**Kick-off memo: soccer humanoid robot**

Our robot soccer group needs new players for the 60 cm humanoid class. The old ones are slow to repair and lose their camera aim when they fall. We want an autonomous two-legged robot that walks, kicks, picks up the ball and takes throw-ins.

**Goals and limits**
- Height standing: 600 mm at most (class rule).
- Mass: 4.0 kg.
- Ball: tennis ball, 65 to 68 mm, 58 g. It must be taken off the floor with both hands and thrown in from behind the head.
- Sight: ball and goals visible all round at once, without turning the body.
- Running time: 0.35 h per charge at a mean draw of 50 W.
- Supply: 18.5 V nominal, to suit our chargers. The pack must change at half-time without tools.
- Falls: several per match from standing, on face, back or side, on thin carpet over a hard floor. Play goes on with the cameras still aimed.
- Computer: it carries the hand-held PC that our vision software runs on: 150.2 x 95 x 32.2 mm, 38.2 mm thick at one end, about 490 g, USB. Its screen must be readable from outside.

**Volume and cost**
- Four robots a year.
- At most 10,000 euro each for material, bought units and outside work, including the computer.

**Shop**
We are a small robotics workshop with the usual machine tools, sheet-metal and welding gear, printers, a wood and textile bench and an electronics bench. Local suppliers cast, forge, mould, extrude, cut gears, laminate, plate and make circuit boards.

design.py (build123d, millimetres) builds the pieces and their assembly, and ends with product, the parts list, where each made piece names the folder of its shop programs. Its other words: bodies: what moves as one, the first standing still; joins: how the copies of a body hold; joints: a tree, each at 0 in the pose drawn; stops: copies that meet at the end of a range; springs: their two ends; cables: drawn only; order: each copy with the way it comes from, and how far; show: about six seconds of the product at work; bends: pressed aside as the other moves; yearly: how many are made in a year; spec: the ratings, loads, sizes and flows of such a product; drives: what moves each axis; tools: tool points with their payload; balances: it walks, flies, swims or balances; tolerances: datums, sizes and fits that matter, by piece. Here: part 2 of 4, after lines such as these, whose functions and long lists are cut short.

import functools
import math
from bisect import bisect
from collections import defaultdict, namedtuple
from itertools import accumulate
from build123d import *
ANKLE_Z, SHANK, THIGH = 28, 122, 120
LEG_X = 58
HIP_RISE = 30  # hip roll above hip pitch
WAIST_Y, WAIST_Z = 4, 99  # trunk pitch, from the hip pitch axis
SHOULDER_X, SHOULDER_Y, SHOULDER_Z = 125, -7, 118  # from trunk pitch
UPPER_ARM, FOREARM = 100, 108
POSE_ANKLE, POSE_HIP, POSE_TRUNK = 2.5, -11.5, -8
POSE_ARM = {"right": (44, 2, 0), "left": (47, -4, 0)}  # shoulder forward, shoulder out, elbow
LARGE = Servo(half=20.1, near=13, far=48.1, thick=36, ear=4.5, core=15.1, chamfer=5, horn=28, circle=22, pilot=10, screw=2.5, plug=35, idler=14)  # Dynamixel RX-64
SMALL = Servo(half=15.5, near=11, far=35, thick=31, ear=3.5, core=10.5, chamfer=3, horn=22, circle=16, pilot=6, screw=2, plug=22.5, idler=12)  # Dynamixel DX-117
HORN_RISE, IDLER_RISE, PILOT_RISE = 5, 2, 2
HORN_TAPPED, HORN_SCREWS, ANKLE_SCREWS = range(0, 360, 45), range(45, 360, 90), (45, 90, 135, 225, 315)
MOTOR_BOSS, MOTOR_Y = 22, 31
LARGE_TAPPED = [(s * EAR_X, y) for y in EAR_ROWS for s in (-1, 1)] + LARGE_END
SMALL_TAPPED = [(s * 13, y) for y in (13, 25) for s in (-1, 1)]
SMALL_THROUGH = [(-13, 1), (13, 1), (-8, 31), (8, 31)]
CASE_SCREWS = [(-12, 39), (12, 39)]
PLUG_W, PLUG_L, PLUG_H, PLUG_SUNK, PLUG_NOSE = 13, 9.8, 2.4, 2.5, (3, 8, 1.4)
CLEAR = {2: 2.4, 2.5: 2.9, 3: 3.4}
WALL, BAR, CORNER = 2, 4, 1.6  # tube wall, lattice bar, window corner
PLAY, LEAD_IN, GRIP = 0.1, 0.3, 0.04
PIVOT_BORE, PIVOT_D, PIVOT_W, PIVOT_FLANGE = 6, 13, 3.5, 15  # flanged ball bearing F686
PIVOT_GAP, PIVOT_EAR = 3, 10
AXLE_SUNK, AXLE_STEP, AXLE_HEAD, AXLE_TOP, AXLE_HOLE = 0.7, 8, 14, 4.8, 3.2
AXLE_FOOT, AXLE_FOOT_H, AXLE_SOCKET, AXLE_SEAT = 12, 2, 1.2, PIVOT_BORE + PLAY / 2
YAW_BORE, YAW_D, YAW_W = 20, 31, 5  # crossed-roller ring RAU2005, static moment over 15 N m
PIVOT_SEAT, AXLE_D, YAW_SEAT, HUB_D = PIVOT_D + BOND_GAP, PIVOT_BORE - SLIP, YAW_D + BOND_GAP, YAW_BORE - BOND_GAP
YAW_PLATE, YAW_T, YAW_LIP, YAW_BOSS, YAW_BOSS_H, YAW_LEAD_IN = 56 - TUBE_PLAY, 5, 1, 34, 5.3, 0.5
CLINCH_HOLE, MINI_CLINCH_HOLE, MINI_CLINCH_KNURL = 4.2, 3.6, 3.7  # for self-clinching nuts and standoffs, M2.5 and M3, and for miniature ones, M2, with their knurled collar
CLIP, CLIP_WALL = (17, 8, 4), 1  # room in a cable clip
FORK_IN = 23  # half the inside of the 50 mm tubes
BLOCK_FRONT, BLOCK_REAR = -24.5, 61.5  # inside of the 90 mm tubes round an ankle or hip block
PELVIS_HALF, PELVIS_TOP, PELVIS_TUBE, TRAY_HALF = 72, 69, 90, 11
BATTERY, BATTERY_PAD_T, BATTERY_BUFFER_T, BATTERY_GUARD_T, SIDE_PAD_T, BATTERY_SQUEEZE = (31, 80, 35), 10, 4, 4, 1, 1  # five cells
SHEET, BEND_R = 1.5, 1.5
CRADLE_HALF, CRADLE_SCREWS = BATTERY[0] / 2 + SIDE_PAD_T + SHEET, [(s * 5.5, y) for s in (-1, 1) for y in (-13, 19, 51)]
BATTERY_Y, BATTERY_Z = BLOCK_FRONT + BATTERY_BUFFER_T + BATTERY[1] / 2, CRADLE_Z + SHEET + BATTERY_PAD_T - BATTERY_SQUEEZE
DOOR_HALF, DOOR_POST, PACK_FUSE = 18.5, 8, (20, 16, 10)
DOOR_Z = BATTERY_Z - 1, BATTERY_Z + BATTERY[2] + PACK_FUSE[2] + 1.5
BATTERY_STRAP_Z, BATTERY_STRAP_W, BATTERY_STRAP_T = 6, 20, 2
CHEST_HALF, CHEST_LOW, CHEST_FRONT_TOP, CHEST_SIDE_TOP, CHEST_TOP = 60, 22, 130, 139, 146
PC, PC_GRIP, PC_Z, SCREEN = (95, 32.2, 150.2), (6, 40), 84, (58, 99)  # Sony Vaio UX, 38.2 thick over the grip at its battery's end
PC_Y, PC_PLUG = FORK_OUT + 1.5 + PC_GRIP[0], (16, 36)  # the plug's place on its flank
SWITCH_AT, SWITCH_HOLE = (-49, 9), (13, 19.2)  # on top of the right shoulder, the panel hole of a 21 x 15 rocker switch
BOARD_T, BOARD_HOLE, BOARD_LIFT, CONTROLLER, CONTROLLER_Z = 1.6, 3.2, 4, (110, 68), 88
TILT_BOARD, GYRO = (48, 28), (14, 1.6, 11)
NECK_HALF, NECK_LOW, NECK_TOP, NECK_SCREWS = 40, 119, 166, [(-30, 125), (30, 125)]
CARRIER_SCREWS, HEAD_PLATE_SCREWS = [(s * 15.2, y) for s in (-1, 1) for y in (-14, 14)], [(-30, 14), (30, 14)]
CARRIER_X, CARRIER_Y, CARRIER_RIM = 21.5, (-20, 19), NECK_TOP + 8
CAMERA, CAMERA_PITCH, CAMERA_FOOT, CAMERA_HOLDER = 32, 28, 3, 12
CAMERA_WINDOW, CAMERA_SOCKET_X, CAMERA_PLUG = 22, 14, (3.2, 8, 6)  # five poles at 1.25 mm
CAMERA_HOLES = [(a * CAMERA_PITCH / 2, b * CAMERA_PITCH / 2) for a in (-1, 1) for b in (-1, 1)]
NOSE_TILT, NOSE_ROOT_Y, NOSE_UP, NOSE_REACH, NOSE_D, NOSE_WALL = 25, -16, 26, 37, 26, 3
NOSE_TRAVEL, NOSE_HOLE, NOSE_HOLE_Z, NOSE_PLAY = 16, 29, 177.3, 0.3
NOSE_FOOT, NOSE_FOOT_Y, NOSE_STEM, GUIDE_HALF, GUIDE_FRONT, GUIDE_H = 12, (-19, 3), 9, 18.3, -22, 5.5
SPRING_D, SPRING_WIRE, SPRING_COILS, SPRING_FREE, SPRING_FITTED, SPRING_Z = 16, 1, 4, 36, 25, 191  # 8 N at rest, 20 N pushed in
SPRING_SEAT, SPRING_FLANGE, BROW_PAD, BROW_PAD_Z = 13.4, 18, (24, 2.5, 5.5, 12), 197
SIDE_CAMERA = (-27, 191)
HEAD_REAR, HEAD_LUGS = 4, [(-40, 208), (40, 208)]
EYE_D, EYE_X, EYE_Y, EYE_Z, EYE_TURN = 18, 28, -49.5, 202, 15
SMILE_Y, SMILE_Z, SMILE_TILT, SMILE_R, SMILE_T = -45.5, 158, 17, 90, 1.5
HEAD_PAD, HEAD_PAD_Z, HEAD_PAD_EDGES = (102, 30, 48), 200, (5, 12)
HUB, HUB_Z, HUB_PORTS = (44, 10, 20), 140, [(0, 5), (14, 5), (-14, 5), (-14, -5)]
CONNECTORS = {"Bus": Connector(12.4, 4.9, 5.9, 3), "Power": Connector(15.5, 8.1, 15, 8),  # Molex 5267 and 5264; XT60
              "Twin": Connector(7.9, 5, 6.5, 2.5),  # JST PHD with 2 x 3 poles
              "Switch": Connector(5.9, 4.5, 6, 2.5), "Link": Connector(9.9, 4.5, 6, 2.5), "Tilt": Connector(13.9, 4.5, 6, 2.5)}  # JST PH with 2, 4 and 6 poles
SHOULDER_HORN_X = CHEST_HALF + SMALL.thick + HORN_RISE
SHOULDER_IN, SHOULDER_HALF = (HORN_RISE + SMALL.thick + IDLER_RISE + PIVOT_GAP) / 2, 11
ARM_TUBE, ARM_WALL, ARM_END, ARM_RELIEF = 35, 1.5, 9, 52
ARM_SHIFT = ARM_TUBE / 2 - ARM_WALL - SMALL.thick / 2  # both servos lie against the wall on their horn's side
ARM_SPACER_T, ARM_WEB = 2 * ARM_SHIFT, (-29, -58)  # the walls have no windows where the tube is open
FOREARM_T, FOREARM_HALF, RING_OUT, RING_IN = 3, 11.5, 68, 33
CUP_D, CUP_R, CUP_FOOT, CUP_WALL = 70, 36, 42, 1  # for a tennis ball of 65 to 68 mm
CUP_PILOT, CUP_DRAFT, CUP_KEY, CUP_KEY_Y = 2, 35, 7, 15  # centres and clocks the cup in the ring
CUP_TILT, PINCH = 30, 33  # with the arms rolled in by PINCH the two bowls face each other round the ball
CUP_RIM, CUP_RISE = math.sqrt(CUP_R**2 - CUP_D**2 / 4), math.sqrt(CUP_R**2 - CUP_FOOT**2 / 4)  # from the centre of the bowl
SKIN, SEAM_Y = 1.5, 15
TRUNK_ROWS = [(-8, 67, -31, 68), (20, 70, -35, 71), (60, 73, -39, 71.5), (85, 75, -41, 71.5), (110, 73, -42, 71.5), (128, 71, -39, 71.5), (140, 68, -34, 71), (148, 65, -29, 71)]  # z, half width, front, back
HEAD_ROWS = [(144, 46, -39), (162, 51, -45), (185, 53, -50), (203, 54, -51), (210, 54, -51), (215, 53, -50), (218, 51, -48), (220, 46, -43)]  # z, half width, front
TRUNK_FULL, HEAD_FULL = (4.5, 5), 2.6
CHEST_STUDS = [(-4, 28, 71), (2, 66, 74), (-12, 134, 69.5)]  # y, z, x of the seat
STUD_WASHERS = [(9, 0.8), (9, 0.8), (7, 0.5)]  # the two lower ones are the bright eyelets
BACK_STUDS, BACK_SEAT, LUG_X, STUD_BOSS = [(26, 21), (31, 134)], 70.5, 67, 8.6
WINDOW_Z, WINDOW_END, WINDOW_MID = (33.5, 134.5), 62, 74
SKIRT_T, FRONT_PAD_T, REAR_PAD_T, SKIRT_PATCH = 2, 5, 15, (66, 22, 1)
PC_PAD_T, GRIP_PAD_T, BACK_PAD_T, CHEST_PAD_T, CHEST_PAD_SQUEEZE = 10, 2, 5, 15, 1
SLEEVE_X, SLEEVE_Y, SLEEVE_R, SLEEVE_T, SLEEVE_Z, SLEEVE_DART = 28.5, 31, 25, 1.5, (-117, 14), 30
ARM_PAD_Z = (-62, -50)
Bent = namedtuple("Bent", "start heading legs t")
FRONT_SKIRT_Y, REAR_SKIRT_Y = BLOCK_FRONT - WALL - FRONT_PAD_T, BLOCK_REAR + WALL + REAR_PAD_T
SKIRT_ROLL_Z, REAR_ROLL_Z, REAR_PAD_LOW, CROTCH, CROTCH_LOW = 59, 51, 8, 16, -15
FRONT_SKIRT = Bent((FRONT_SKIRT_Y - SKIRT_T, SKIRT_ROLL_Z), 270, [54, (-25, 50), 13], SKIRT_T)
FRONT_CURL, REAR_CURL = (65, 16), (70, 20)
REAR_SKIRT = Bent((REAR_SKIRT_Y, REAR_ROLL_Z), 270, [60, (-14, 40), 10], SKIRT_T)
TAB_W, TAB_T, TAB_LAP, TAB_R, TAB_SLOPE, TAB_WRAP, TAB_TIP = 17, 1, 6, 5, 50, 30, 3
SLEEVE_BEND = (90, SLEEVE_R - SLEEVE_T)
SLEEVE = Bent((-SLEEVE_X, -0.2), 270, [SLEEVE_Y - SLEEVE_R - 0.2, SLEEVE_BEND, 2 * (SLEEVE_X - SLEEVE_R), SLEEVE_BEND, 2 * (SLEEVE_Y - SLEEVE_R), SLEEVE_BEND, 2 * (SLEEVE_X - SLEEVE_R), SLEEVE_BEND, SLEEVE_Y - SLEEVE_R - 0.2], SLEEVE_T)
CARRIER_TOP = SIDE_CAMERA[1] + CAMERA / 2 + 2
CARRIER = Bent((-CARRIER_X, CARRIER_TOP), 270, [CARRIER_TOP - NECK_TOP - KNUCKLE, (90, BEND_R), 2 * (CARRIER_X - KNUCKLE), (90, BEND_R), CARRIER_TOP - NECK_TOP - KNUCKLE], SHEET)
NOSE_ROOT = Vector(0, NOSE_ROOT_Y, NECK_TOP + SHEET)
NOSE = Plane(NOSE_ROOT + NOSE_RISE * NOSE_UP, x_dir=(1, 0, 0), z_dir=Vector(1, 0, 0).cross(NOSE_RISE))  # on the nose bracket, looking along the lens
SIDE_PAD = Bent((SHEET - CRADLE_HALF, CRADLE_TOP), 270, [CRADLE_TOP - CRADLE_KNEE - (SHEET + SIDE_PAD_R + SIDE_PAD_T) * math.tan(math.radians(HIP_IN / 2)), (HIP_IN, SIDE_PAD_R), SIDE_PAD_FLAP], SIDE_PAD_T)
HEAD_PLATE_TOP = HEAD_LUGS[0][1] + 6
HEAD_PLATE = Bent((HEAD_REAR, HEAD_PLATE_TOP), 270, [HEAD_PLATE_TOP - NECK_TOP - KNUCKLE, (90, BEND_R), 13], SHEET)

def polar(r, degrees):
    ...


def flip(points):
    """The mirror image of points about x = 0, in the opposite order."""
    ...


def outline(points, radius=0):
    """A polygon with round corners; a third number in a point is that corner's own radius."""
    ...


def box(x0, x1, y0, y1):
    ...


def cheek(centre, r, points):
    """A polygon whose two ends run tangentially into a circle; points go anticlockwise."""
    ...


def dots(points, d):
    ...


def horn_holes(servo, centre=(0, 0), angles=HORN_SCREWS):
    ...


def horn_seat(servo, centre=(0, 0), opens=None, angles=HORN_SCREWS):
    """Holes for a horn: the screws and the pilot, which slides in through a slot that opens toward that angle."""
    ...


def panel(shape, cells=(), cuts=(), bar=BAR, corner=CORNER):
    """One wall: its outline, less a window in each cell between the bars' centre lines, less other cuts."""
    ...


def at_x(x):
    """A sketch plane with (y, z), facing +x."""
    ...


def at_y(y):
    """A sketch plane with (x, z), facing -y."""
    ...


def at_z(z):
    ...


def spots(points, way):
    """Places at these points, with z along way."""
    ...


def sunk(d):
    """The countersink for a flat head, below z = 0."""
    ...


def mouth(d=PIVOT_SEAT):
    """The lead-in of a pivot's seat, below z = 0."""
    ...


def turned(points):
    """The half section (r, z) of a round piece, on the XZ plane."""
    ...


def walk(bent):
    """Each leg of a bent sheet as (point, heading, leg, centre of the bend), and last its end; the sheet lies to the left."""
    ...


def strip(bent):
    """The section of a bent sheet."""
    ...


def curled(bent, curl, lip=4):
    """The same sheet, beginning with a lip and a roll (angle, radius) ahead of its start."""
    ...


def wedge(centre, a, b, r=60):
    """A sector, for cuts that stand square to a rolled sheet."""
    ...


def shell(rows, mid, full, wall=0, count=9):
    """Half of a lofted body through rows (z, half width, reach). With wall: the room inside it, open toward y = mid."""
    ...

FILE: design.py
def make_camera_carrier():
    """U that holds the two side cameras; the nose bracket slides on its floor, and its front edges back the brow"""
    (y, z), half = SIDE_CAMERA, CAMERA / 2 + 1
    shape = [(CARRIER_Y[0], NECK_TOP), (CARRIER_Y[1], NECK_TOP), (CARRIER_Y[1], CARRIER_RIM, 2), (HEAD_REAR - 2, CARRIER_RIM, 2), (y + half, CARRIER_TOP, 2), (y - half, CARRIER_TOP, 2), (y - half, z - half, 2), (CARRIER_Y[0], z - half, 2)]
    with BuildPart() as carrier:
        extrude(at_y(0) * strip(CARRIER), 50, both=True, dir=(0, 1, 0))
        extrude(at_x(0) * panel(outline(shape), cuts=[dots([SIDE_CAMERA], CAMERA_WINDOW), dots([(y + a, z + b) for a, b in CAMERA_HOLES], CLEAR[2])]), 30, both=True, mode=Mode.INTERSECT)
        extrude(at_z(NECK_TOP) * dots(CARRIER_SCREWS, CLEAR[2.5]), SHEET, mode=Mode.SUBTRACT)
    return carrier.part


SPRING_AXIS = Plane((0, HEAD_REAR, SPRING_Z), x_dir=(1, 0, 0), z_dir=(0, -1, 0))  # on the head plate, looking forward


def make_nose_bracket():
    """Tilts the front camera down. The lens lands first in a fall on the face, so the bracket slides back against a spring, which then returns it to its stop and its aim"""
    low, (front, rear), cup = NOSE_ROOT.Z, NOSE_FOOT_Y, HEAD_REAR - NOSE_TRAVEL
    on_plate = lambda up: tuple(NOSE.from_local_coords((0, up, -NOSE_WALL / 2)))[1:]
    stem = [(front + 2, low), (rear, low), (rear, low + NOSE_WALL), (cup, low + GUIDE_H + 1.5), (cup, SPRING_Z), on_plate(0), on_plate(-CAMERA / 2 - 1)]
    with BuildPart() as bracket:
        extrude(at_y(cup) * dots([(0, SPRING_Z)], SPRING_D + 4.5), 22)
        split(bisect_by=NOSE, keep=Keep.BOTTOM)
        extrude(at_z(low) * outline(box(-NOSE_FOOT, NOSE_FOOT, front, rear), 2.5), NOSE_WALL)
        extrude(at_x(0) * outline(stem), NOSE_STEM, both=True)
        extrude(NOSE * panel(outline(box(-CAMERA / 2 - 1, CAMERA / 2 + 1, -CAMERA / 2 - 1, CAMERA / 2 + 1), 2), cuts=[dots(CAMERA_HOLES, CLEAR[2])]), -NOSE_WALL)
        extrude(SPRING_AXIS * dots([(0, 0)], SPRING_D + 1), SPRING_FITTED, mode=Mode.SUBTRACT)
    return bracket.part


def make_nose_guide():
    """Its two lips hold the nose bracket's foot down, and its front bar is the stop that the camera is calibrated on; z = 0 lies on the carrier's floor"""
    slot = lambda half: outline(box(-half - NOSE_PLAY, half + NOSE_PLAY, NOSE_FOOT_Y[0], 2 * CARRIER_Y[1]), CORNER)
    with BuildPart() as guide:
        extrude(panel(outline(box(-GUIDE_HALF, GUIDE_HALF, GUIDE_FRONT, CARRIER_Y[1]), 2), cuts=[slot(NOSE_STEM), dots(CARRIER_SCREWS, 2.5)]), GUIDE_H)
        extrude(slot(NOSE_FOOT), NOSE_WALL + NOSE_PLAY, mode=Mode.SUBTRACT)
    return guide.part


def make_nose_spring():
    return ring(SPRING_D - 2 * SPRING_WIRE, SPRING_D, 0, SPRING_FITTED)


def make_spring_seat():
    """Reaches through the head plate and centres the spring on it; z = 0 is the plate's front"""
    r = SPRING_SEAT / 2
    with BuildPart() as seat:
        revolve(turned([(r - 2, -SHEET - 1), (SPRING_FLANGE / 2, -SHEET - 1), (SPRING_FLANGE / 2, -SHEET), (r, -SHEET), (r, 2), (r - 1, 3), (r - 2, 3)]), Axis.Z)
    return seat.part


def make_head_plate():
    """Back of the head, astride the camera carrier: the cover is screwed to its front and the nose's spring bears there, the pad is stuck behind"""
    half = [(NECK_HALF - 2, NECK_TOP), (NECK_HALF - 2, NECK_TOP + 10, 3), (46, NECK_TOP + 24, 3), (46, HEAD_PLATE_TOP, 3)]
    gap, window = box(-CARRIER_X - 0.5, CARRIER_X + 0.5, NECK_TOP - 5, CARRIER_RIM + 1), [(12, CARRIER_RIM + 8), (37, CARRIER_RIM + 14), (37, HEAD_PLATE_TOP - 3), (12, HEAD_PLATE_TOP - 3)]
    cuts = [outline(gap, 1), dots(HEAD_LUGS, 3.2), dots([(0, SPRING_Z)], SPRING_SEAT + 2 * PLAY)]
    with BuildPart() as plate:
        extrude(at_x(0) * strip(HEAD_PLATE), 50, both=True, dir=(1, 0, 0))
        extrude(at_y(0) * panel(outline(half + flip(half)), [window, flip(window)], cuts, bar=7, corner=2), 30, both=True, mode=Mode.INTERSECT)
        extrude(at_z(NECK_TOP) * dots(HEAD_PLATE_SCREWS, CLEAR[2.5]), SHEET, mode=Mode.SUBTRACT)
    return plate.part


EYES = [Plane((s * EYE_X, EYE_Y, EYE_Z), x_dir=polar(1, s * EYE_TURN), z_dir=polar(1, 270 + s * EYE_TURN)) for s in (-1, 1)]
SMILE = Plane((0, SMILE_Y, SMILE_Z), x_dir=(1, 0, 0), z_dir=(0, *tuple(polar(1, 180 + SMILE_TILT))[:2]))


def lips():
    """Two lips, and a dimple at each corner."""
    with BuildSketch() as shape:
        for sag in (0, -12):
            with BuildLine(mode=Mode.PRIVATE) as lip:
                ThreePointArc((-23, 4), (0, sag), (23, 4))
            SlotArc(lip.line.edge(), 4.2)
        for s in (-1, 1):
            with Locations((s * 24, 3.5)):
                SlotOverall(14, 5.5, rotation=-s * 55)
    return shape.sketch


def make_smile():
    """Cut from white foam sheet and curved to the face; z = 0 is its back, at the middle."""
    with BuildPart() as smile:
        extrude(at_z(-10) * lips(), 20)
        with Locations((0, 0, -SMILE_R)):
            Cylinder(SMILE_R + SMILE_T, 60, rotation=(90, 0, 0), mode=Mode.INTERSECT)
            Cylinder(SMILE_R, 60, rotation=(90, 0, 0), mode=Mode.SUBTRACT)
    return smile.part


def make_head_cover():
    top, chin = HEAD_ROWS[-1][0], HEAD_ROWS[0][0] + 2
    with BuildPart() as seat:
        extrude(at_z(-10) * lips(), 20)
        with Locations((0, 0, -SMILE_R)):
            Cylinder(SMILE_R, 60, rotation=(90, 0, 0), mode=Mode.INTERSECT)
    with BuildPart() as cover:
        add(shell(HEAD_ROWS, HEAD_REAR, HEAD_FULL, count=16))
        add(SMILE.location * seat.part)
        loft([NOSE.offset(NOSE_REACH - 9.5) * dots([(0, 0)], NOSE_HOLE + 3), NOSE.offset(NOSE_REACH - 22) * dots([(0, 4)], NOSE_HOLE + 13)])
        for eye in EYES:
            extrude(eye * dots([(0, 0)], EYE_D), -10)
        add(shell([(HEAD_ROWS[0][0] - 1, *HEAD_ROWS[0][1:]), *HEAD_ROWS[1:-3], *[(z - SKIN, *row) for z, *row in HEAD_ROWS[-3:]]], HEAD_REAR, HEAD_FULL, SKIN, 16), mode=Mode.SUBTRACT)
        for eye in EYES:
            extrude(eye * dots([(0, 0)], EYE_D + 0.4), 5, mode=Mode.SUBTRACT)
        for x, z in HEAD_LUGS:
            extrude(at_y(HEAD_REAR) * panel(outline([(x - 4, z - 4, 3.9), (x + 4, z - 4, 3.9), (x + 4, top - 1), (x - 4, top - 1)]), cuts=[dots([(x, z)], 2.3)]), 10)
        extrude(at_x(0) * outline([(-70, 130), (-70, chin), (-38, chin, 6), (-27, 160, 12), (HEAD_REAR + 1, 163), (HEAD_REAR + 1, 130)]), 70, both=True, mode=Mode.SUBTRACT)
        extrude(at_y(0) * dots([(0, NOSE_HOLE_Z)], NOSE_HOLE), 70, mode=Mode.SUBTRACT)
        extrude(at_x(0) * dots([SIDE_CAMERA], 16), 70, both=True, mode=Mode.SUBTRACT)
    return cover.part


def make_head_pad():
    """Grey cushion that keeps the back of the head off the floor when the robot arches up; z = 0 lies on the head plate."""
    w, t, h = HEAD_PAD
    with BuildPart() as pad:
        extrude(outline([(-w / 2, -h / 2, 30), (w / 2, -h / 2, 30), (w / 2, h / 2), (-w / 2, h / 2)], 16), t)
        fillet(pad.faces().sort_by(Axis.Z)[-1].edges(), HEAD_PAD_EDGES[1])
        fillet(pad.faces().sort_by(Axis.Z)[0].edges(), HEAD_PAD_EDGES[0])
        extrude(dots([(x, z - HEAD_PAD_Z) for x, z in HEAD_LUGS], 8), 3, mode=Mode.SUBTRACT)
        extrude(dots([(0, SPRING_Z - HEAD_PAD_Z)], SPRING_FLANGE + 2), 1.5, mode=Mode.SUBTRACT)
    return pad.part


# ================================================================ arms
def make_shoulder_fork():
    """Sits on the pitch horn at -x; the origin is the roll axis, its horn at +y"""
    base, h = SHOULDER_HORN_X - SHOULDER_X, SHOULDER_HALF
    low, high = 2 - h, h + 4  # the base stands high, so that the arm can roll in under it
    shape = cheek((0, 0), h, [(base + WALL, high), (base, high), (base, low), (base + WALL, low)])
    with BuildPart() as fork:
        extrude(at_x(base) * panel(outline(box(-SHOULDER_IN, SHOULDER_IN, low, high)), cuts=[horn_seat(SMALL)]), WALL)
        window = [box(base + 3, -9, low + 3, h - 2)]
        extrude(at_y(SHOULDER_IN) * panel(shape, window, [horn_seat(SMALL, opens=0)]), -WALL)
        extrude(at_y(-SHOULDER_IN) * panel(shape, window, [dots([(0, 0)], PIVOT_SEAT)]), WALL)
        with Locations(*spots([(0, -SHOULDER_IN - WALL, 0)], (0, -1, 0))):
            add(mouth(), mode=Mode.SUBTRACT)
    return fork.part


def make_upper_arm():
    """From 35 x 35 tube, with the elbow servo screwed to its +x wall. The upper half of the -x wall is cut away, clear of the shoulder servo;
    there the roll servo is screwed to both the +y and the -y wall, so that its case closes the section against twist"""
    h, inside, top, low = ARM_TUBE / 2, ARM_TUBE / 2 - ARM_WALL, -ARM_END, ARM_END - UPPER_ARM
    p, end, (web_top, web_low) = h - 2, low + 2, ARM_WEB
    roll, elbow = dots([(x + ARM_SHIFT, -y) for x, y in SMALL_TAPPED], CLEAR[2]), dots([(x, y - UPPER_ARM) for x, y in SMALL_TAPPED], CLEAR[2])
    bay = [[(-p, web_low), (p, web_low), (p, end)], [(-p, web_low), (p, end), (-p, end)]]
    faces = outline([*box(-inside, inside, low, top), (-inside, -30, 3), (3 - inside, -35, 3), (3 - inside, -ARM_RELIEF, 2), (-inside, -ARM_RELIEF)])
    with BuildPart() as arm:
        extrude(at_x(inside) * panel(outline(box(-h, h, low, top)), [box(2 - p, p - 2, web_top, top - 4), box(-11, 11, low + 4, -66)], [elbow, dots([(0, -UPPER_ARM)], SMALL.horn + 1)]), ARM_WALL)
        extrude(at_x(-inside) * panel(outline(box(-h, h, low, -ARM_RELIEF)), bay), -ARM_WALL)
        for s in (-1, 1):
            extrude(at_y(s * inside) * panel(faces, [box(-9, 9, web_top, top - 6), *bay], [roll, dots([(ARM_SHIFT, 0)], SMALL.horn + 1)]), -s * ARM_WALL)
    return arm.part


def make_arm_spacer():
    """Fills the gap between the back of the shoulder's roll servo and the wall of the upper arm"""
    near, far = SMALL_TAPPED[0][1] - 3.5, SMALL_TAPPED[-1][1] + 3.5
    with BuildPart() as spacer:
        extrude(panel(outline(box(-SMALL.half, SMALL.half, near, far), 1.5), [box(-10, 10, near + 2, far - 2)], [dots(SMALL_TAPPED, CLEAR[2])]), ARM_SPACER_T)
    return spacer.part


def make_forearm():
    hand, p = (0, -FOREARM), FOREARM_HALF - 2.5
    with BuildSketch() as shape:
        with Locations((0, -FOREARM / 2)):
            SlotCenterToCenter(FOREARM, 2 * FOREARM_HALF, rotation=90)
        add(dots([hand], RING_OUT))
        fillet([v for v in shape.vertices() if abs(abs(v.X) - FOREARM_HALF) < 1e-3 and v.Y < -FOREARM / 2], 8)
    with BuildPart() as arm:
        extrude(panel(shape.sketch, [box(-p, p, -29, -10), box(-p, p, RING_OUT / 2 - FOREARM - 3, -29)], [horn_seat(SMALL), dots([hand], RING_IN), dots([(0, CUP_KEY_Y - FOREARM)], CUP_KEY)], bar=5, corner=3), FOREARM_T)
    return arm.part


CUP_SEAT = Rot(-CUP_TILT, 0, 0) * Pos(0, 0, -CUP_RISE)  # the flat that lies on the hand ring


def bowl(wall):
    """The solid bowl less wall, about its centre and open toward +z, with the pilot and the key that lie in the hand ring."""
    seat, draft = Plane(CUP_SEAT).offset(wall), math.radians(CUP_DRAFT)
    with BuildPart() as body:
        Sphere(CUP_R - wall, rotation=(0, 0, 270))
        split(bisect_by=at_z(-CUP_RIM), keep=Keep.BOTTOM)
        split(bisect_by=seat, keep=Keep.TOP)
        for y, d in ((0, RING_IN), (CUP_KEY_Y, CUP_KEY)):
            root = d / 2 - PLAY - wall * (1 / math.cos(draft) - math.tan(draft))
            with Locations(seat.location * Pos(0, y)):
                Cone(root - CUP_PILOT * math.tan(draft), root, CUP_PILOT, align=(Align.CENTER, Align.CENTER, Align.MAX))
    return body.part


def make_ball_cup():
    """Clear bowl on the inside of the hand ring, for one side of a tennis ball."""
    with BuildPart() as cup:
        add(bowl(0))
        add(bowl(CUP_WALL), mode=Mode.SUBTRACT)
    return cup.part


def make_arm_pad():
    """Foam collar between the upper arm and its sleeve"""
    x, y, h = SLEEVE_X - SLEEVE_T, SLEEVE_Y - SLEEVE_T, ARM_TUBE / 2
    with BuildPart() as pad:
        extrude(panel(outline(box(-x, x, -y, y), SLEEVE_BEND[1]), cuts=[outline(box(-h - ARM_SHIFT, h - ARM_SHIFT, -h - ARM_SHIFT, h - ARM_SHIFT))]), ARM_PAD_Z[1] - ARM_PAD_Z[0])
    return pad.part


@functools.cache
def make_left_sleeve():
    """Synthetic leather, wrapped round the upper arm: open toward the shoulder, with a dart at its top, slit in front where the forearm swings up."""
    x, y = SLEEVE_X - SLEEVE_R, SLEEVE_Y - SLEEVE_R
    armpit = [(-x, -y), tuple(Vector(-x, -y) + polar(40, 235))[:2], (-60, 0), tuple(Vector(-x, y) + polar(40, 125))[:2], (-x, y)]
    with BuildPart() as sleeve:
        extrude(at_z(SLEEVE_Z[0]) * strip(SLEEVE), SLEEVE_Z[1] - SLEEVE_Z[0], dir=(0, 0, 1))
        extrude(at_z(ARM_PAD_Z[1]) * outline(armpit), 80, mode=Mode.SUBTRACT)
        extrude(at_z(ARM_PAD_Z[0]) * wedge((x, -y), -48.5, -30), -80, mode=Mode.SUBTRACT)
        extrude(at_z(SLEEVE_Z[1]) * wedge((x, y), 15, 19), -SLEEVE_DART, mode=Mode.SUBTRACT)
    return sleeve.part


def make_right_sleeve():
    with BuildPart() as sleeve:
        add(mirror(make_left_sleeve(), Plane.YZ, mode=Mode.PRIVATE))
    return sleeve.part

# ================================================================ trunk covers, skirts, pads
def trunk_half(back, wall=0):
    rows = [(z, half, rear if back else front) for z, half, front, rear in TRUNK_ROWS]
    if wall:
        rows = [(rows[0][0] - 1, *rows[0][1:]), *rows[1:-1], (rows[-1][0] + (1 if back else -SKIN), *rows[-1][1:])]
    return shell(rows, SEAM_Y, TRUNK_FULL[back], wall)


def hem():
    """What is cut off below both trunk covers: the front stands higher, so that the trunk can bow."""
    return at_x(0) * outline([(-60, -20), (-60, 20), (-30, 16, 20), (SEAM_Y - 5, -2, 40), (80, 0), (80, -20)])


def armhole():
    return at_x(0) * outline(box(SHOULDER_Y - SMALL.half - 5, SEAM_Y + 6, SHOULDER_Z - SMALL.far - 8, SHOULDER_Z + SMALL.near + 0.5), 4)


def make_chest_cover():
    (u, v), (a, b), top = SWITCH_AT, SWITCH_HOLE, TRUNK_ROWS[-1][0]
    with BuildPart() as cover:
        add(trunk_half(False))
        add(trunk_half(False, SKIN), mode=Mode.SUBTRACT)
        extrude(hem(), 90, both=True, mode=Mode.SUBTRACT)
        extrude(armhole(), 90, both=True, mode=Mode.SUBTRACT)
        extrude(at_z(CHEST_FRONT_TOP) * outline(box(-NECK_HALF - 8, NECK_HALF + 8, -FORK_IN - 1, 30), 4), 30, mode=Mode.SUBTRACT)
        extrude(at_z(top) * outline(box(-CHEST_HALF - 2, -NECK_HALF - 0.5, v - 15, v + 12.5), 2), -WALL)
        extrude(at_z(top) * outline(box(u - a / 2, u + a / 2, v - b / 2, v + b / 2)), -WALL, mode=Mode.SUBTRACT)
        for s in (-1, 1):
            for (y, z, seat), (d, _) in zip(CHEST_STUDS, STUD_WASHERS):
                extrude(at_x(s * CHEST_HALF) * dots([(y, z)], d + 1.6), s * (seat - CHEST_HALF))
            for (y, z, _), (end, tip) in zip(CHEST_STUDS[::2], BACK_STUDS):
                lug = outline([(y, z - 4), (end + 5, tip - 5, 4), (end + 5, tip + 4, 4), (y, z + 4)])
                extrude(at_x(s * CHEST_HALF) * panel(lug, cuts=[dots([(end, tip)], 2.3)]), s * (LUG_X - CHEST_HALF))
            for (y, z, seat), (d, _) in zip(CHEST_STUDS, STUD_WASHERS):
                extrude(at_x(s * seat) * dots([(y, z)], d + 0.6), s * 5, mode=Mode.SUBTRACT)
        extrude(at_x(0) * dots([s[:2] for s in CHEST_STUDS], CLEAR[3]), 90, both=True, mode=Mode.SUBTRACT)
    return cover.part


def screen_window():
    low, high = WINDOW_Z
    with BuildSketch() as window:
        with BuildLine():
            for s in (-1, 1):
                ThreePointArc((s * WINDOW_END / 2, low), (s * WINDOW_MID / 2, (low + high) / 2), (s * WINDOW_END / 2, high))
            for z in WINDOW_Z:
                Line((-WINDOW_END / 2, z), (WINDOW_END / 2, z))
        make_face()
    return window.sketch


def make_back_cover():
    with BuildPart() as cover:
        add(trunk_half(True))
        add(trunk_half(True, SKIN), mode=Mode.SUBTRACT)
        extrude(hem(), 90, both=True, mode=Mode.SUBTRACT)
        extrude(armhole(), 90, both=True, mode=Mode.SUBTRACT)
        extrude(at_y(PC_Y) * screen_window(), 60, dir=(0, 1, 0), mode=Mode.SUBTRACT)
        for s in (-1, 1):
            extrude(at_x(s * LUG_X) * dots(BACK_STUDS, STUD_BOSS), s * (BACK_SEAT - LUG_X))
            extrude(at_x(s * BACK_SEAT) * dots(BACK_STUDS, STUD_BOSS - 1), s * 5, mode=Mode.SUBTRACT)
        extrude(at_x(0) * dots(BACK_STUDS, 3.2), 90, both=True, mode=Mode.SUBTRACT)
    return cover.part


FRONT_SKIRT, REAR_SKIRT = curled(FRONT_SKIRT, FRONT_CURL), curled(REAR_SKIRT, (-REAR_CURL[0], REAR_CURL[1]))


def make_front_skirt():
    """Synthetic leather with a flap over each thigh, and a dip where the waist fork turns."""
    roll, flare = list(walk(FRONT_SKIRT))[1][3], list(walk(FRONT_SKIRT))[3][0].Y
    half = [(91, -40), (91, flare + 6, 30), (82, SKIRT_ROLL_Z - 4, 20), (82, 90)]
    slit = [(CROTCH + 2, 18, 0.9), (CROTCH, 18, 0.9)]
    crotch = [(CROTCH + 2, -41), *slit, (CROTCH, flare + 1), *flip([(CROTCH + 2, -41), *slit, (CROTCH, flare + 1)])]
    with BuildPart() as skirt:
        extrude(at_x(0) * strip(FRONT_SKIRT), 100, both=True, dir=(1, 0, 0))
        extrude(at_y(0) * panel(outline(half + flip(half)), cuts=[outline(crotch)]), 80, both=True, mode=Mode.INTERSECT)
        extrude(at_y(FRONT_SKIRT_Y) * outline([(-CROTCH, flare + 2), (-CROTCH, CROTCH_LOW, 4), (CROTCH, CROTCH_LOW, 4), (CROTCH, flare + 2)]), SKIRT_T)
        extrude(at_x(0) * wedge(roll, 80, 142), 28, both=True, mode=Mode.SUBTRACT)
    return skirt.part


def make_rear_skirt():
    """Synthetic leather over a thick pad, with a dip where it is gathered at the top."""
    roll = list(walk(REAR_SKIRT))[1][3]
    half = [(84, -40), (84, 26, 40), (78, REAR_ROLL_Z - 4, 20), (78, 90)]
    with BuildPart() as skirt:
        extrude(at_x(0) * strip(REAR_SKIRT), 100, both=True, dir=(1, 0, 0))
        extrude(at_y(0) * outline(half + flip(half)), 100, both=True, mode=Mode.INTERSECT)
        extrude(at_x(0) * wedge(roll, 45, 100), 14, both=True, mode=Mode.SUBTRACT)
    return skirt.part


def skirt_tab():
    """Its section: flat on the pelvis's roof, then down onto the rear skirt's roll."""
    roll, start = REAR_CURL[1] + SKIRT_T, BLOCK_REAR + WALL - TAB_LAP
    meets = Vector(REAR_SKIRT_Y - REAR_CURL[1], REAR_ROLL_Z) + polar(roll, 90 - TAB_SLOPE)
    fall, bend = (PELVIS_TOP - meets.Y) / math.sin(math.radians(TAB_SLOPE)), TAB_R * math.tan(math.radians(TAB_SLOPE / 2))
    flat = (meets - polar(fall, -TAB_SLOPE)).X - start
    return Bent((start, PELVIS_TOP), 0, [flat - bend, (-TAB_SLOPE, TAB_R), fall - bend, (-TAB_WRAP, roll), TAB_TIP], TAB_T)


def make_skirt_tab():
    """Tongue that gathers the rear skirt at its dip and holds it to the roof."""
    tip = list(walk(skirt_tab()))[-1][0].Y
    half = [(TAB_W / 2 - 5, tip - 1), (TAB_W / 2, tip + 5), (TAB_W / 2, PELVIS_TOP + 5)]
    with BuildPart() as tab:
        extrude(at_x(0) * strip(skirt_tab()), TAB_W, both=True, dir=(1, 0, 0))
        extrude(at_y(0) * outline(half + flip(half)), 100, both=True, mode=Mode.INTERSECT)
    return tab.part


def make_skirt_patch():
    """Doubles the rear skirt over the battery's door."""
    w, h, t = SKIRT_PATCH
    with BuildPart() as patch:
        extrude(outline(box(-w / 2, w / 2, 0, h), 2), t)
    return patch.part


def make_front_pad():
    """Foam strip that carries the front skirt"""
    with BuildPart() as pad:
        extrude(outline(box(-PELVIS_HALF + 2, PELVIS_HALF - 2, HIP_RISE + 16, SKIRT_ROLL_Z), 3), FRONT_PAD_T)
    return pad.part


def make_rear_pad():
    """Foam cushion under the rear skirt, cut out round the roll horns and the battery's door."""
    door = DOOR_HALF + DOOR_POST + BATTERY_STRAP_T + 1
    half = [(door, DOOR_Z[1], 4), (door, REAR_PAD_LOW, 4), (PELVIS_HALF + 5, REAR_PAD_LOW, 4), (PELVIS_HALF + 5, REAR_ROLL_Z, 8)]
    with BuildPart() as pad:
        extrude(panel(outline(half + flip(half)), cuts=[dots([(-LEG_X, HIP_RISE), (LEG_X, HIP_RISE)], LARGE.horn)]), REAR_PAD_T)
    return pad.part


def make_battery_pad():
    """Foam between the cradle and the battery, with room for the nuts"""
    with BuildPart() as pad:
        rows = sorted({y for _, y in CRADLE_SCREWS})
        shape = outline(box(-TRAY_HALF, TRAY_HALF, BATTERY_Y - BATTERY[1] / 2, BATTERY_Y + BATTERY[1] / 2), 2)
        extrude(panel(shape, cuts=[outline(box(s * 3, s * 2 * TRAY_HALF, y - 3, y + 3), 2) for s in (-1, 1) for y in rows]), BATTERY_PAD_T)
    return pad.part


def make_battery_guard():
    """Foam on the back of the trunk's yaw servo, proud of its boss, which holds the pack down on its pad"""
    with BuildPart() as pad:
        extrude(panel(outline(box(1 - SMALL.half, SMALL.half - 1, 1 - SMALL.near, SMALL.far - 1), 3), cuts=[dots([(0, 0)], SMALL.idler + 1)]), BATTERY_GUARD_T)
    return pad.part


def make_battery_buffer():
    """Foam between the battery and the front wall of the pelvis"""
    w, _, h = BATTERY
    with BuildPart() as pad:
        extrude(outline(box(-w / 2, w / 2, 0, h), 2), BATTERY_BUFFER_T)
    return pad.part


def make_side_pad():
    """Foam between the battery and a wall of its cradle, round the knee and past the pack's lower edge"""
    with BuildPart() as pad:
        extrude(at_y(0) * strip(SIDE_PAD), BATTERY[1] / 2, both=True)
    return pad.part


def make_brow_pad():
    """Foam in the forehead, which leads a fall on the face into the camera carrier's walls once the nose has given way; y = 0 lies on their edges"""
    half, end, middle, height = BROW_PAD
    with BuildPart() as pad:
        with BuildSketch():
            with BuildLine():
                Polyline((-half, -end), (-half, 0), (half, 0), (half, -end))
                ThreePointArc((half, -end), (0, -middle), (-half, -end))
            make_face()
        extrude(amount=height)
    return pad.part


def make_chest_pad():
    """Foam that fills the room between the chest cover and the frame, and comes off with the cover"""
    with BuildPart() as pad:
        extrude(outline(box(-40, 40, 70, 120), 8), CHEST_PAD_T)
    return pad.part


def make_back_pad():
    """Foam frame between the back cover and the computer, which takes a fall on the back"""
    with BuildPart() as pad:
        extrude(panel(outline(box(-41, 41, 22, 143), 10), cuts=[screen_window()]), BACK_PAD_T)
    return pad.part


def make_computer_pad():
    """Foam between the chest frame and the computer, squeezed by a quarter"""
    with BuildPart() as pad:
        extrude(outline(box(-43, 43, 52, 121), 4), PC_PAD_T)
    return pad.part


def make_grip_pad():
    """The same under the computer's thick end"""
    with BuildPart() as pad:
        extrude(outline(box(-43, 43, CHEST_LOW, 46), 4), GRIP_PAD_T)
    return pad.part


# ================================================================ bought units
def servo_case(servo, tapped_holes, through=()):
    """z = 0 is the horn's face, +y the far end. Each flank has a groove between the ears, with a socket in it;
    the large servo's is open toward the far end, so that its plug slides out between two servos.
    The nuts in the ears and the seat for an idler are drawn as part of the case"""
    front, back, c = -HORN_RISE, -HORN_RISE - servo.thick, servo.chamfer
    half = [(servo.half - c, -servo.near), (servo.half, c - servo.near), (servo.half, servo.far - c), (servo.half - c, servo.far)]
    with BuildPart() as case:
        extrude(at_z(back) * outline(half + flip(half)), servo.thick)
        chamfer(case.edges().filter_by(Plane.XY), 1 if servo is LARGE else 0.5)
        for s in (-1, 1):
            extrude(at_x(s * servo.core) * outline(box(-servo.far, 2 * servo.far, back + servo.ear, front - servo.ear)), s * 10, mode=Mode.SUBTRACT)
            reach = servo.far if servo is LARGE else PLUG_W / 2
            floor = Plane(socket(servo, s)).offset(-PLUG_SUNK)
            extrude(floor * outline(box(-PLUG_W / 2, reach, -PLUG_L / 2, PLUG_L / 2)), PLUG_SUNK, mode=Mode.SUBTRACT)
            extrude(floor * plug_nose(), PLUG_NOSE[2] if servo is LARGE else PLUG_SUNK, mode=Mode.SUBTRACT)
        extrude(at_z(back) * dots([(0, 0)], servo.idler), -IDLER_RISE)
        if servo is LARGE:
            extrude(at_z(back) * dots([(0, MOTOR_Y)], MOTOR_BOSS), -IDLER_RISE)
            extrude(at_z(front) * dots([(0, MOTOR_Y)], MOTOR_BOSS), 3)
            extrude(at_z(front) * dots(CASE_SCREWS, 4.2), -2, mode=Mode.SUBTRACT)
            extrude(at_z(front) * dots(CASE_SCREWS, 2), -9, mode=Mode.SUBTRACT)
        extrude(at_z(front) * dots([(0, 0)], 8.1), -6, mode=Mode.SUBTRACT)
        extrude(at_z(back - IDLER_RISE) * dots([(0, 0)], AXLE_SEAT), AXLE_SUNK, mode=Mode.SUBTRACT)
        extrude(at_z(back - IDLER_RISE) * dots([(0, 0)], 3), 9, mode=Mode.SUBTRACT)
        extrude(at_z(front) * dots(tapped_holes, servo.screw), -5, mode=Mode.SUBTRACT)
        extrude(at_z(back) * dots(tapped_holes, servo.screw), 5, mode=Mode.SUBTRACT)
        if through:
            extrude(dots(through, 2.2), 2 * back, mode=Mode.SUBTRACT)
    return case.part


def socket(servo, flank):
    """Where a plug sits, on the flank at +x (1) or -x (-1)."""
    return Plane((flank * servo.core, servo.plug, servo.ear + PLAY + PLUG_L / 2 - HORN_RISE - servo.thick), x_dir=(0, 1, 0), z_dir=(flank, 0, 0)).location


def servo_horn(servo):
    r, under = servo.pilot / 2, 0.3 - HORN_RISE
    with BuildPart() as horn:
        revolve(turned([(0, -HORN_RISE - 5), (4, -HORN_RISE - 5), (4, under), (servo.horn / 2, under), (servo.horn / 2, -0.4), (servo.horn / 2 - 0.4, 0), (r, 0), (r, PILOT_RISE - 0.4), (r - 0.4, PILOT_RISE),
                        (r * 0.7, PILOT_RISE), (r * 0.7, 1), (r * 0.5, 1), (r * 0.5, PILOT_RISE), (0, PILOT_RISE)]), Axis.Z)
        extrude(dots(horn_holes(servo, angles=HORN_TAPPED), servo.screw), under, mode=Mode.SUBTRACT)
    return horn.part


def make_large_servo():
    return servo_case(LARGE, LARGE_TAPPED)


def make_small_servo():
    return servo_case(SMALL, SMALL_TAPPED, SMALL_THROUGH)


def make_large_horn():
    return servo_horn(LARGE)


def make_small_horn():
    return servo_horn(SMALL)


def make_idler_horn():
    """Free horn on the back of an ankle pitch servo; z = 0 is its face."""
    r, under, hollow = LARGE.horn / 2, 0.3 - HORN_RISE, 0.2 - PIVOT_GAP
    with BuildPart() as horn:
        revolve(turned([(4.05, hollow), (LARGE.idler / 2 + 0.3, hollow), (LARGE.idler / 2 + 0.3, under), (r, under), (r, -0.4), (r - 0.4, 0), (LARGE.pilot / 2, 0), (LARGE.pilot / 2, PILOT_RISE), (4.05, PILOT_RISE)]), Axis.Z)
        extrude(dots(horn_holes(LARGE, angles=HORN_TAPPED), LARGE.screw), under, mode=Mode.SUBTRACT)
    return horn.part


def make_idler_bush():
    tip = -PIVOT_GAP - AXLE_SUNK
    with BuildPart() as bush:
        revolve(turned([(AXLE_HOLE / 2, tip), (PIVOT_BORE / 2, tip), (PIVOT_BORE / 2, -PIVOT_GAP), (4, -PIVOT_GAP), (4, PILOT_RISE), (AXLE_HOLE / 2, PILOT_RISE)]), Axis.Z)
        with Locations((0, 0, PILOT_RISE)):
            add(sunk(3), mode=Mode.SUBTRACT)
    return bush.part


def plug_nose(more=0):
    length, w, _ = PLUG_NOSE
    return outline(box(-PLUG_W / 2 - length, -PLUG_W / 2, -(w + more) / 2, (w + more) / 2))


def make_plug():
    with BuildPart() as plug:
        extrude(at_z(-PLUG_SUNK) * outline(box(-PLUG_W / 2, PLUG_W / 2, -(PLUG_L + GRIP) / 2, (PLUG_L + GRIP) / 2)), PLUG_SUNK + PLUG_H)
        extrude(at_z(-PLUG_SUNK) * plug_nose(GRIP), PLUG_NOSE[2] + GRIP / 2)
    return plug.part


def keyed(w, t):
    """The mouth of a connector, with one corner cut off."""
    return outline([(-w / 2, -t / 2), (w / 2, -t / 2), (w / 2, t / 6), (w / 2 - t / 3, t / 2), (-w / 2, t / 2)])


def board_socket(kind):
    w, t, h, _ = CONNECTORS[kind]
    with BuildPart() as part:
        extrude(outline(box(-w / 2, w / 2, -t / 2, t / 2)), h)
        extrude(at_z(h) * keyed(w - 1.4, t - 1.4), -h / 2, mode=Mode.SUBTRACT)
    return part.part


def board_plug(kind):
    """z = 0 is the board's face."""
    w, t, h, grip = CONNECTORS[kind]
    with BuildPart() as part:
        extrude(at_z(h) * outline(box(-w / 2, w / 2, -t / 2, t / 2), 0.5), grip)
        extrude(at_z(h) * keyed(w - 1.4 + GRIP, t - 1.4 + GRIP), -h / 2)
    return part.part


def camera_port(more=0):
    w, t, _ = CAMERA_PLUG
    return outline(box(-(w + more) / 2, (w + more) / 2, -(t + more) / 2, (t + more) / 2))


def make_camera_plug():
    """z = 0 is the mouth of its socket."""
    with BuildPart() as plug:
        extrude(camera_port(GRIP), CAMERA_PLUG[2] / 2, both=True)
    return plug.part


def make_computer_plug():
    """Angled USB A plug; z = 0 is the mouth of its socket, and the lead leaves along +y."""
    with BuildPart() as plug:
        extrude(outline(box(-2.25 - GRIP, 2.25, -6, 6)), -9)
        extrude(outline(box(-4, 4, -8, 10), 2), 9)
    return plug.part


def ring(inside, outside, low, high):
    with BuildPart() as part:
        revolve(turned(box(inside / 2, outside / 2, low, high)), Axis.Z)
    return part.part


def make_pivot_outer_ring():
    top = WALL + 1
    with BuildPart() as part:
        revolve(turned([(4.15, top - PIVOT_W), (PIVOT_D / 2, top - PIVOT_W), (PIVOT_D / 2, WALL), (PIVOT_FLANGE / 2, WALL), (PIVOT_FLANGE / 2, top), (4.15, top)]), Axis.Z)
    return part.part


def make_pivot_inner_ring():
    return ring(PIVOT_BORE, 8.2, WALL + 1 - PIVOT_W, WALL + 1)


def make_yaw_outer_ring():
    return ring(25.6, YAW_D, YAW_BOSS_H - YAW_W, YAW_BOSS_H)


def make_yaw_inner_ring():
    return ring(YAW_BORE, 25.5, YAW_BOSS_H - YAW_W, YAW_BOSS_H)


def make_board_standoff():
    return ring(2.5, CLINCH_HOLE, 0, WALL + BOARD_LIFT)


def clinch_nut(d, hole=CLINCH_HOLE, body=6.3):
    with BuildPart() as nut:
        revolve(turned([(d / 2, -0.9), (hole / 2, -0.9), (hole / 2, 0), (body / 2, 0), (body / 2, 1.5), (d / 2, 1.5)]), Axis.Z)
    return nut.part


def make_nut():
    with BuildPart() as nut:
        with BuildSketch():
            RegularPolygon(2, 6, major_radius=False)
            Circle(1, mode=Mode.SUBTRACT)
        extrude(amount=1.6)
    return nut.part


def cable_bush(hole, length):
    r, bore = hole / 2 + 0.02, hole / 2 - 1.2
    with BuildPart() as bush:
        revolve(turned([(bore, -length), (r - 0.5, -length), (r, 0.5 - length), (r, 0), (r + 1.2, 0), (r + 1.2, 1), (bore, 1, 0.8)]), Axis.Z)
    return bush.part


def make_cable_clip():
    """The leads run along y and can slide, so that neighbouring loops share their slack; z = 0 is its adhesive face. Its bar clicks open to take them, and is drawn shut"""
    w, length, h = CLIP
    with BuildPart() as clip:
        extrude(at_y(0) * panel(outline(box(-w / 2 - CLIP_WALL, w / 2 + CLIP_WALL, 0, h + 2 * CLIP_WALL), 0.8), cuts=[outline(box(-w / 2, w / 2, CLIP_WALL, CLIP_WALL + h), 1)]), length / 2, both=True)
    return clip.part


def washer(d, t):
    return ring(3.2, d, 0, t)


def screw(d, length, head, key):
    """head: the half section (r, z) from the shank outward and back to the axis."""
    tip = 0.12 * d
    with BuildPart() as part:
        revolve(turned([(0, -length), (d / 2 - tip, -length), (d / 2, tip - length), *head]), Axis.Z)
        with BuildSketch(at_z(head[-1][1])):
            RegularPolygon(key / 2, 6, major_radius=False)
        extrude(amount=-0.4 * d, mode=Mode.SUBTRACT)
    return part.part


def cap_screw(length):
    return screw(2, length, [(1, 0), (1.9, 0), (1.9, 1.8), (1.7, 2), (0, 2)], 1.5)


def button_screw(d, length):
    r, h = {2.5: (2.35, 1.4), 3: (2.85, 1.65)}[d]
    return screw(d, length, [(d / 2, 0), (r, 0), (r, 0.2 * h), (0.8 * r, 0.7 * h), (0.5 * r, h), (0, h)], 0.62 * d)


def flat_screw(d, length):
    r = 1.12 * d
    return screw(d, length, [(d / 2, d / 2 - r), (r, 0), (0, 0)], 0.62 * d)


def make_tapping_screw():
    return screw(2.9, 9.5, [(1.45, 0), (2.8, 0), (2.8, 1.1), (1.7, 2.2), (0, 2.2)], 2)


def make_battery():
    w, length, h = BATTERY
    with BuildPart() as pack:
        extrude(at_y(0) * outline(box(-w / 2, w / 2, 0, h), 3), length / 2, both=True)
    return pack.part


def make_pack_fuse():
    """Holder with its blade fuse, taped on top of the pack, inside the pelvis; z = 0 lies on the pack, y = 0 is level with its end."""
    w, length, h = PACK_FUSE
    with BuildPart() as fuse:
        extrude(at_y(0) * outline(box(-w / 2, w / 2, 0, h), 2), length)
    return fuse.part


def make_battery_strap():
    """Wound round both posts of the battery's door, which it shuts."""
    half, t = DOOR_HALF + DOOR_POST, BATTERY_STRAP_T
    with BuildPart() as strap:
        extrude(panel(outline(box(-half - t, half + t, -t, WALL + t), t), cuts=[outline(box(-half, half, 0, WALL))]), BATTERY_STRAP_W / 2, both=True)
    return strap.part


def make_battery_plug():
    """The mated pair."""
    w, t, h, grip = CONNECTORS["Power"]
    with BuildPart() as plug:
        extrude(at_x(0) * outline(box(-t / 2, t / 2, -w / 2, w / 2), 1), (h + grip) / 2, both=True)
    return plug.part


def make_switch():
    with BuildPart() as switch:
        extrude(outline(box(-9.5, 9.5, -6.35, 6.35)), -11)
        extrude(outline(box(-10.5, 10.5, -7.5, 7.5)), 2)
        extrude(at_y(0) * outline([(-8, 2), (8, 2), (8, 5), (0, 3), (-8, 3)]), 5, both=True)
        for s in (-1, 1):
            extrude(at_z(-11) * outline(box(s * 3.5 - 0.4, s * 3.5 + 0.4, -2.4, 2.4)), -6)
            extrude(at_y(0) * outline([(s * 9.5, -8), (s * 10.2, -WALL), (s * 9.5, -WALL)]), 2.5, both=True)
    return switch.part


PC_PORT = Plane((PC[0] / 2, *PC_PLUG), x_dir=(0, 1, 0), z_dir=(1, 0, 0))
HUB_SOCKETS = [*(Plane((x, -HUB[1], z), x_dir=(0, 0, 1), z_dir=(0, -1, 0)) for x, z in HUB_PORTS), Plane((HUB[0] / 2, -HUB[1] / 2, 0), x_dir=(0, 1, 0), z_dir=(1, 0, 0))]
CAMERA_SOCKET = Plane((CAMERA_SOCKET_X, 0, CAMERA_FOOT + BOARD_T + CAMERA_PLUG[0] / 2 + 0.6), x_dir=(0, 0, 1), z_dir=(1, 0, 0))


def make_computer():
    (w, t, h), (rise, length) = PC, PC_GRIP
    with BuildPart() as computer:
        extrude(at_y(-rise) * outline(box(-w / 2, w / 2, -h / 2, h / 2), 8), -t - rise)
        fillet(computer.edges().filter_by(Plane.XZ), 2.5)
        extrude(at_y(0) * outline(box(-w, w, length - h / 2, h)), rise, mode=Mode.SUBTRACT)
        extrude(at_y(t) * outline(box(-SCREEN[0] / 2, SCREEN[0] / 2, -SCREEN[1] / 2, SCREEN[1] / 2)), 1, mode=Mode.SUBTRACT)
        extrude(PC_PORT * outline(box(-2.25, 2.25, -6, 6)), -9, mode=Mode.SUBTRACT)
    return computer.part


def make_screen():
    with BuildPart() as screen:
        extrude(at_y(PC[1] - 1) * outline(box(-SCREEN[0] / 2, SCREEN[0] / 2, -SCREEN[1] / 2, SCREEN[1] / 2)), -0.8)
    return screen.part


def make_usb_hub():
    w, t, h = HUB
    with BuildPart() as hub:
        extrude(at_y(0) * outline(box(-w / 2, w / 2, -h / 2, h / 2), 2), t)
        for port in HUB_SOCKETS:
            extrude(port * camera_port(), -CAMERA_PLUG[2] / 2, mode=Mode.SUBTRACT)
    return hub.part


def make_gyro():
    w, t, h = GYRO
    with BuildPart() as gyro:
        extrude(outline(box(-w / 2, w / 2, -t / 2, t / 2)), h)
        extrude(at_y(t / 2) * outline(box(-3.5, 3.5, 3, 10)), -3)
    return gyro.part


CAMERA_FACE = CAMERA_FOOT + BOARD_T
LENS_SEAT = CAMERA_FACE + CAMERA_HOLDER


def make_camera():
    """Board camera on its four feet, with an M12 x 0.5 lens holder and a five-pole socket for USB that faces one edge."""
    with BuildPart() as camera:
        extrude(at_z(CAMERA_FOOT) * outline(box(-CAMERA / 2, CAMERA / 2, -CAMERA / 2, CAMERA / 2), 2), BOARD_T)
        extrude(dots(CAMERA_HOLES, 3.8), CAMERA_FOOT)
        extrude(at_z(CAMERA_FACE) * outline(box(-8.5, 8.5, -8.5, 8.5), 1), 4)
        extrude(at_z(CAMERA_FACE) * dots([(0, 0)], 14.5), CAMERA_HOLDER)
        extrude(CAMERA_SOCKET * camera_port(1.2), -1 - CAMERA_PLUG[2] / 2)
        extrude(CAMERA_SOCKET * camera_port(), -CAMERA_PLUG[2] / 2, mode=Mode.SUBTRACT)
        extrude(at_z(LENS_SEAT) * dots([(0, 0)], 12), -9, mode=Mode.SUBTRACT)
        extrude(dots(CAMERA_HOLES, 2.2), CAMERA_FACE, mode=Mode.SUBTRACT)
    return camera.part


def make_nose_lens():
    r, tip = NOSE_D / 2, NOSE_REACH
    rim = [(r, tip - 9), (r, tip - 6.5), (r - 0.6, tip - 6), (r, tip - 5.5), (r, tip - 3.5), (r - 0.6, tip - 3), (r, tip - 2.5), (r, tip - 0.6), (r - 0.6, tip), (r - 2, tip), (r - 2, tip - 2)]
    with BuildPart() as lens:
        revolve(turned([(0, LENS_SEAT - 7), (6, LENS_SEAT - 7), (6, LENS_SEAT), (7, LENS_SEAT), (7, tip - 13), (9, tip - 9), *rim, (0, tip - 2)]), Axis.Z)
    return lens.part


def make_nose_glass():
    r, base = NOSE_D / 2 - 2, NOSE_REACH - 2
    with BuildSketch(Plane.XZ) as shape:
        with BuildLine():
            Polyline((0, base + 3), (0, base), (r, base), (r, base + 1), (6, base + 1))
            RadiusArc((6, base + 1), (0, base + 3), -10)
        make_face()
    with BuildPart() as glass:
        revolve(shape.sketch, Axis.Z)
    return glass.part


def make_side_lens():
    with BuildPart() as lens:
        revolve(turned([(0, LENS_SEAT - 7), (6, LENS_SEAT - 7), (6, LENS_SEAT), (7, LENS_SEAT), (7, LENS_SEAT + 9), (5.5, LENS_SEAT + 9), (5, LENS_SEAT + 8.4), (0, LENS_SEAT + 9)]), Axis.Z)
    return lens.part


def make_eye_back():
    with BuildPart() as back:
        extrude(dots([(0, 0)], EYE_D), 1)
    return back.part


def make_eye_pupil():
    with BuildPart() as pupil:
        extrude(at_z(1) * dots([(0, -2)], 9), 0.6)
    return pupil.part


def make_eye_dome():
    r = EYE_D / 2
    with BuildPart() as dome:
        revolve(turned([(0, 4.4), (r - 0.5, 4.4, 3), (r - 0.5, 1), (r - 0.9, 1), (r - 0.9, 4, 2.6), (0, 4)]), Axis.Z)
    return dome.part


SIDES = {"left": 1, "right": -1}
X, Y, Z = Vector(1, 0, 0), Vector(0, 1, 0), Vector(0, 0, 1)
LEG_LINE = Pos(0, 0, ANKLE_Z) * Rot(POSE_ANKLE, 0, 0)
FRAME = {"pelvis": LEG_LINE * Pos(0, 0, SHANK + THIGH) * Rot(POSE_HIP, 0, 0)}
FRAME["waist"] = FRAME["pelvis"] * Pos(0, WAIST_Y, WAIST_Z)
FRAME["trunk"] = FRAME["nose"] = FRAME["waist"] * Rot(POSE_TRUNK, 0, 0)
for side, s in SIDES.items():
    forward, out, elbow = POSE_ARM[side]
    across = Pos(s * LEG_X, 0, 0)
    FRAME[f"{side} hip"] = across * FRAME["pelvis"]
    FRAME[f"{side} hip fork"] = across * LEG_LINE * Pos(0, 0, SHANK + THIGH)
    FRAME[f"{side} thigh"] = across * LEG_LINE * Pos(0, 0, SHANK)
    FRAME[f"{side} shank"] = across * LEG_LINE
    FRAME[f"{side} ankle"] = FRAME[f"{side} foot"] = across * Pos(0, 0, ANKLE_Z)
    FRAME[f"{side} shoulder"] = FRAME["trunk"] * Pos(s * SHOULDER_X, SHOULDER_Y, SHOULDER_Z) * Rot(-forward, 0, 0)
    FRAME[f"{side} upper arm"] = FRAME[f"{side} shoulder"] * Rot(0, -s * out, 0)
    FRAME[f"{side} forearm"] = FRAME[f"{side} upper arm"] * Pos(0, 0, -UPPER_ARM) * Rot(-elbow, 0, 0)

PLACES, BODIES = defaultdict(list), {body: [] for body in FRAME}
JOINS, JOINTS, DRIVES, SERVOS, CLIPS, PLUGS = [], [], [], {}, {}, {}
Copy = namedtuple("Copy", "name body place")


def point(body, p):
    return [round(v, 3) for v in (FRAME[body] * Pos(p)).position]


def heading(body, way):
    return [round(v, 5) for v in (FRAME[body] * Pos(way)).position - FRAME[body].position]


def put(piece, body, place=Location()):
    """A new copy of a piece on a link; place is in the link's frame."""
    PLACES[piece].append(FRAME[body] * place)
    BODIES[body].append(name := f"{piece}-{len(PLACES[piece])}")
    return Copy(name, body, place)


def join(a, b, how):
    JOINS.append([a.name, b.name, how])


def step(copies, way, travel=60):
    """One step of the assembly: the copies come from that way, in the frame of the first one's link."""
    copies = [copies] if isinstance(copies, Copy) else copies
    return {"put": [c.name for c in copies], "from": heading(copies[0].body, way), "travel": travel}


def steered(copies, *moves):
    """A step whose way bends; the moves lead from the place outward."""
    return {"put": [c.name for c in copies], "path": [heading(copies[0].body, move) for move in moves]}


def group(name, steps, body=None, way=None, travel=80):
    """A sub-assembly that is built aside, and the step that brings it in."""
    return [{"group": name, "steps": steps}, {"put": [f"@{name}"], **({"from": heading(body, way), "travel": travel} if body else {})}]


def screws(piece, body, places, travel=15):
    """A set of screws, all driven in along the axis of the first."""
    return step([put(piece, body, place) for place in places], Plane(places[0]).z_dir, travel)


def clinch(piece, sheet, places):
    """Self-clinching nuts or standoffs, pressed into a sheet."""
    nuts = [put(piece, sheet.body, place) for place in places]
    for nut in nuts:
        join(nut, sheet, "press")
    return nuts


def clip(name, host, at, way, along):
    """Sticks a cable clip on a piece; gives its step."""
    CLIPS[name] = put("Cable clip", host.body, facing(at, way, along))
    join(CLIPS[name], host, "glue")
    return step(CLIPS[name], way, 5)


def connect(name, kind, board, place):
    """Solders a socket to a board; gives the socket and its plug."""
    header, PLUGS[name] = put(f"{kind} socket", board.body, place), put(f"{kind} socket plug", board.body, place)
    join(header, board, "solder")
    join(PLUGS[name], header, "press")
    return header, PLUGS[name]


def plug_in(name, piece, host, place):
    """Pushes a lead's plug into a bought unit; gives its step."""
    PLUGS[name] = put(piece, host.body, place)
    join(PLUGS[name], host, "press")
    return step(PLUGS[name], Plane(place).z_dir, 10 if piece == "Computer plug" else 4)


def on(place, points, z, under=False):
    """Places for screws at these points of a piece, heads up or under it."""
    return [place * Pos(x, y, z) * Rot(180 * under, 0, 0) for x, y in points]


def facing(at, axis, far):
    return Plane(origin=at, x_dir=Vector(far).cross(Vector(axis)), z_dir=axis).location


def between(a, b):
    """From the frame of link a to that of link b."""
    return FRAME[b].inverse() * FRAME[a]
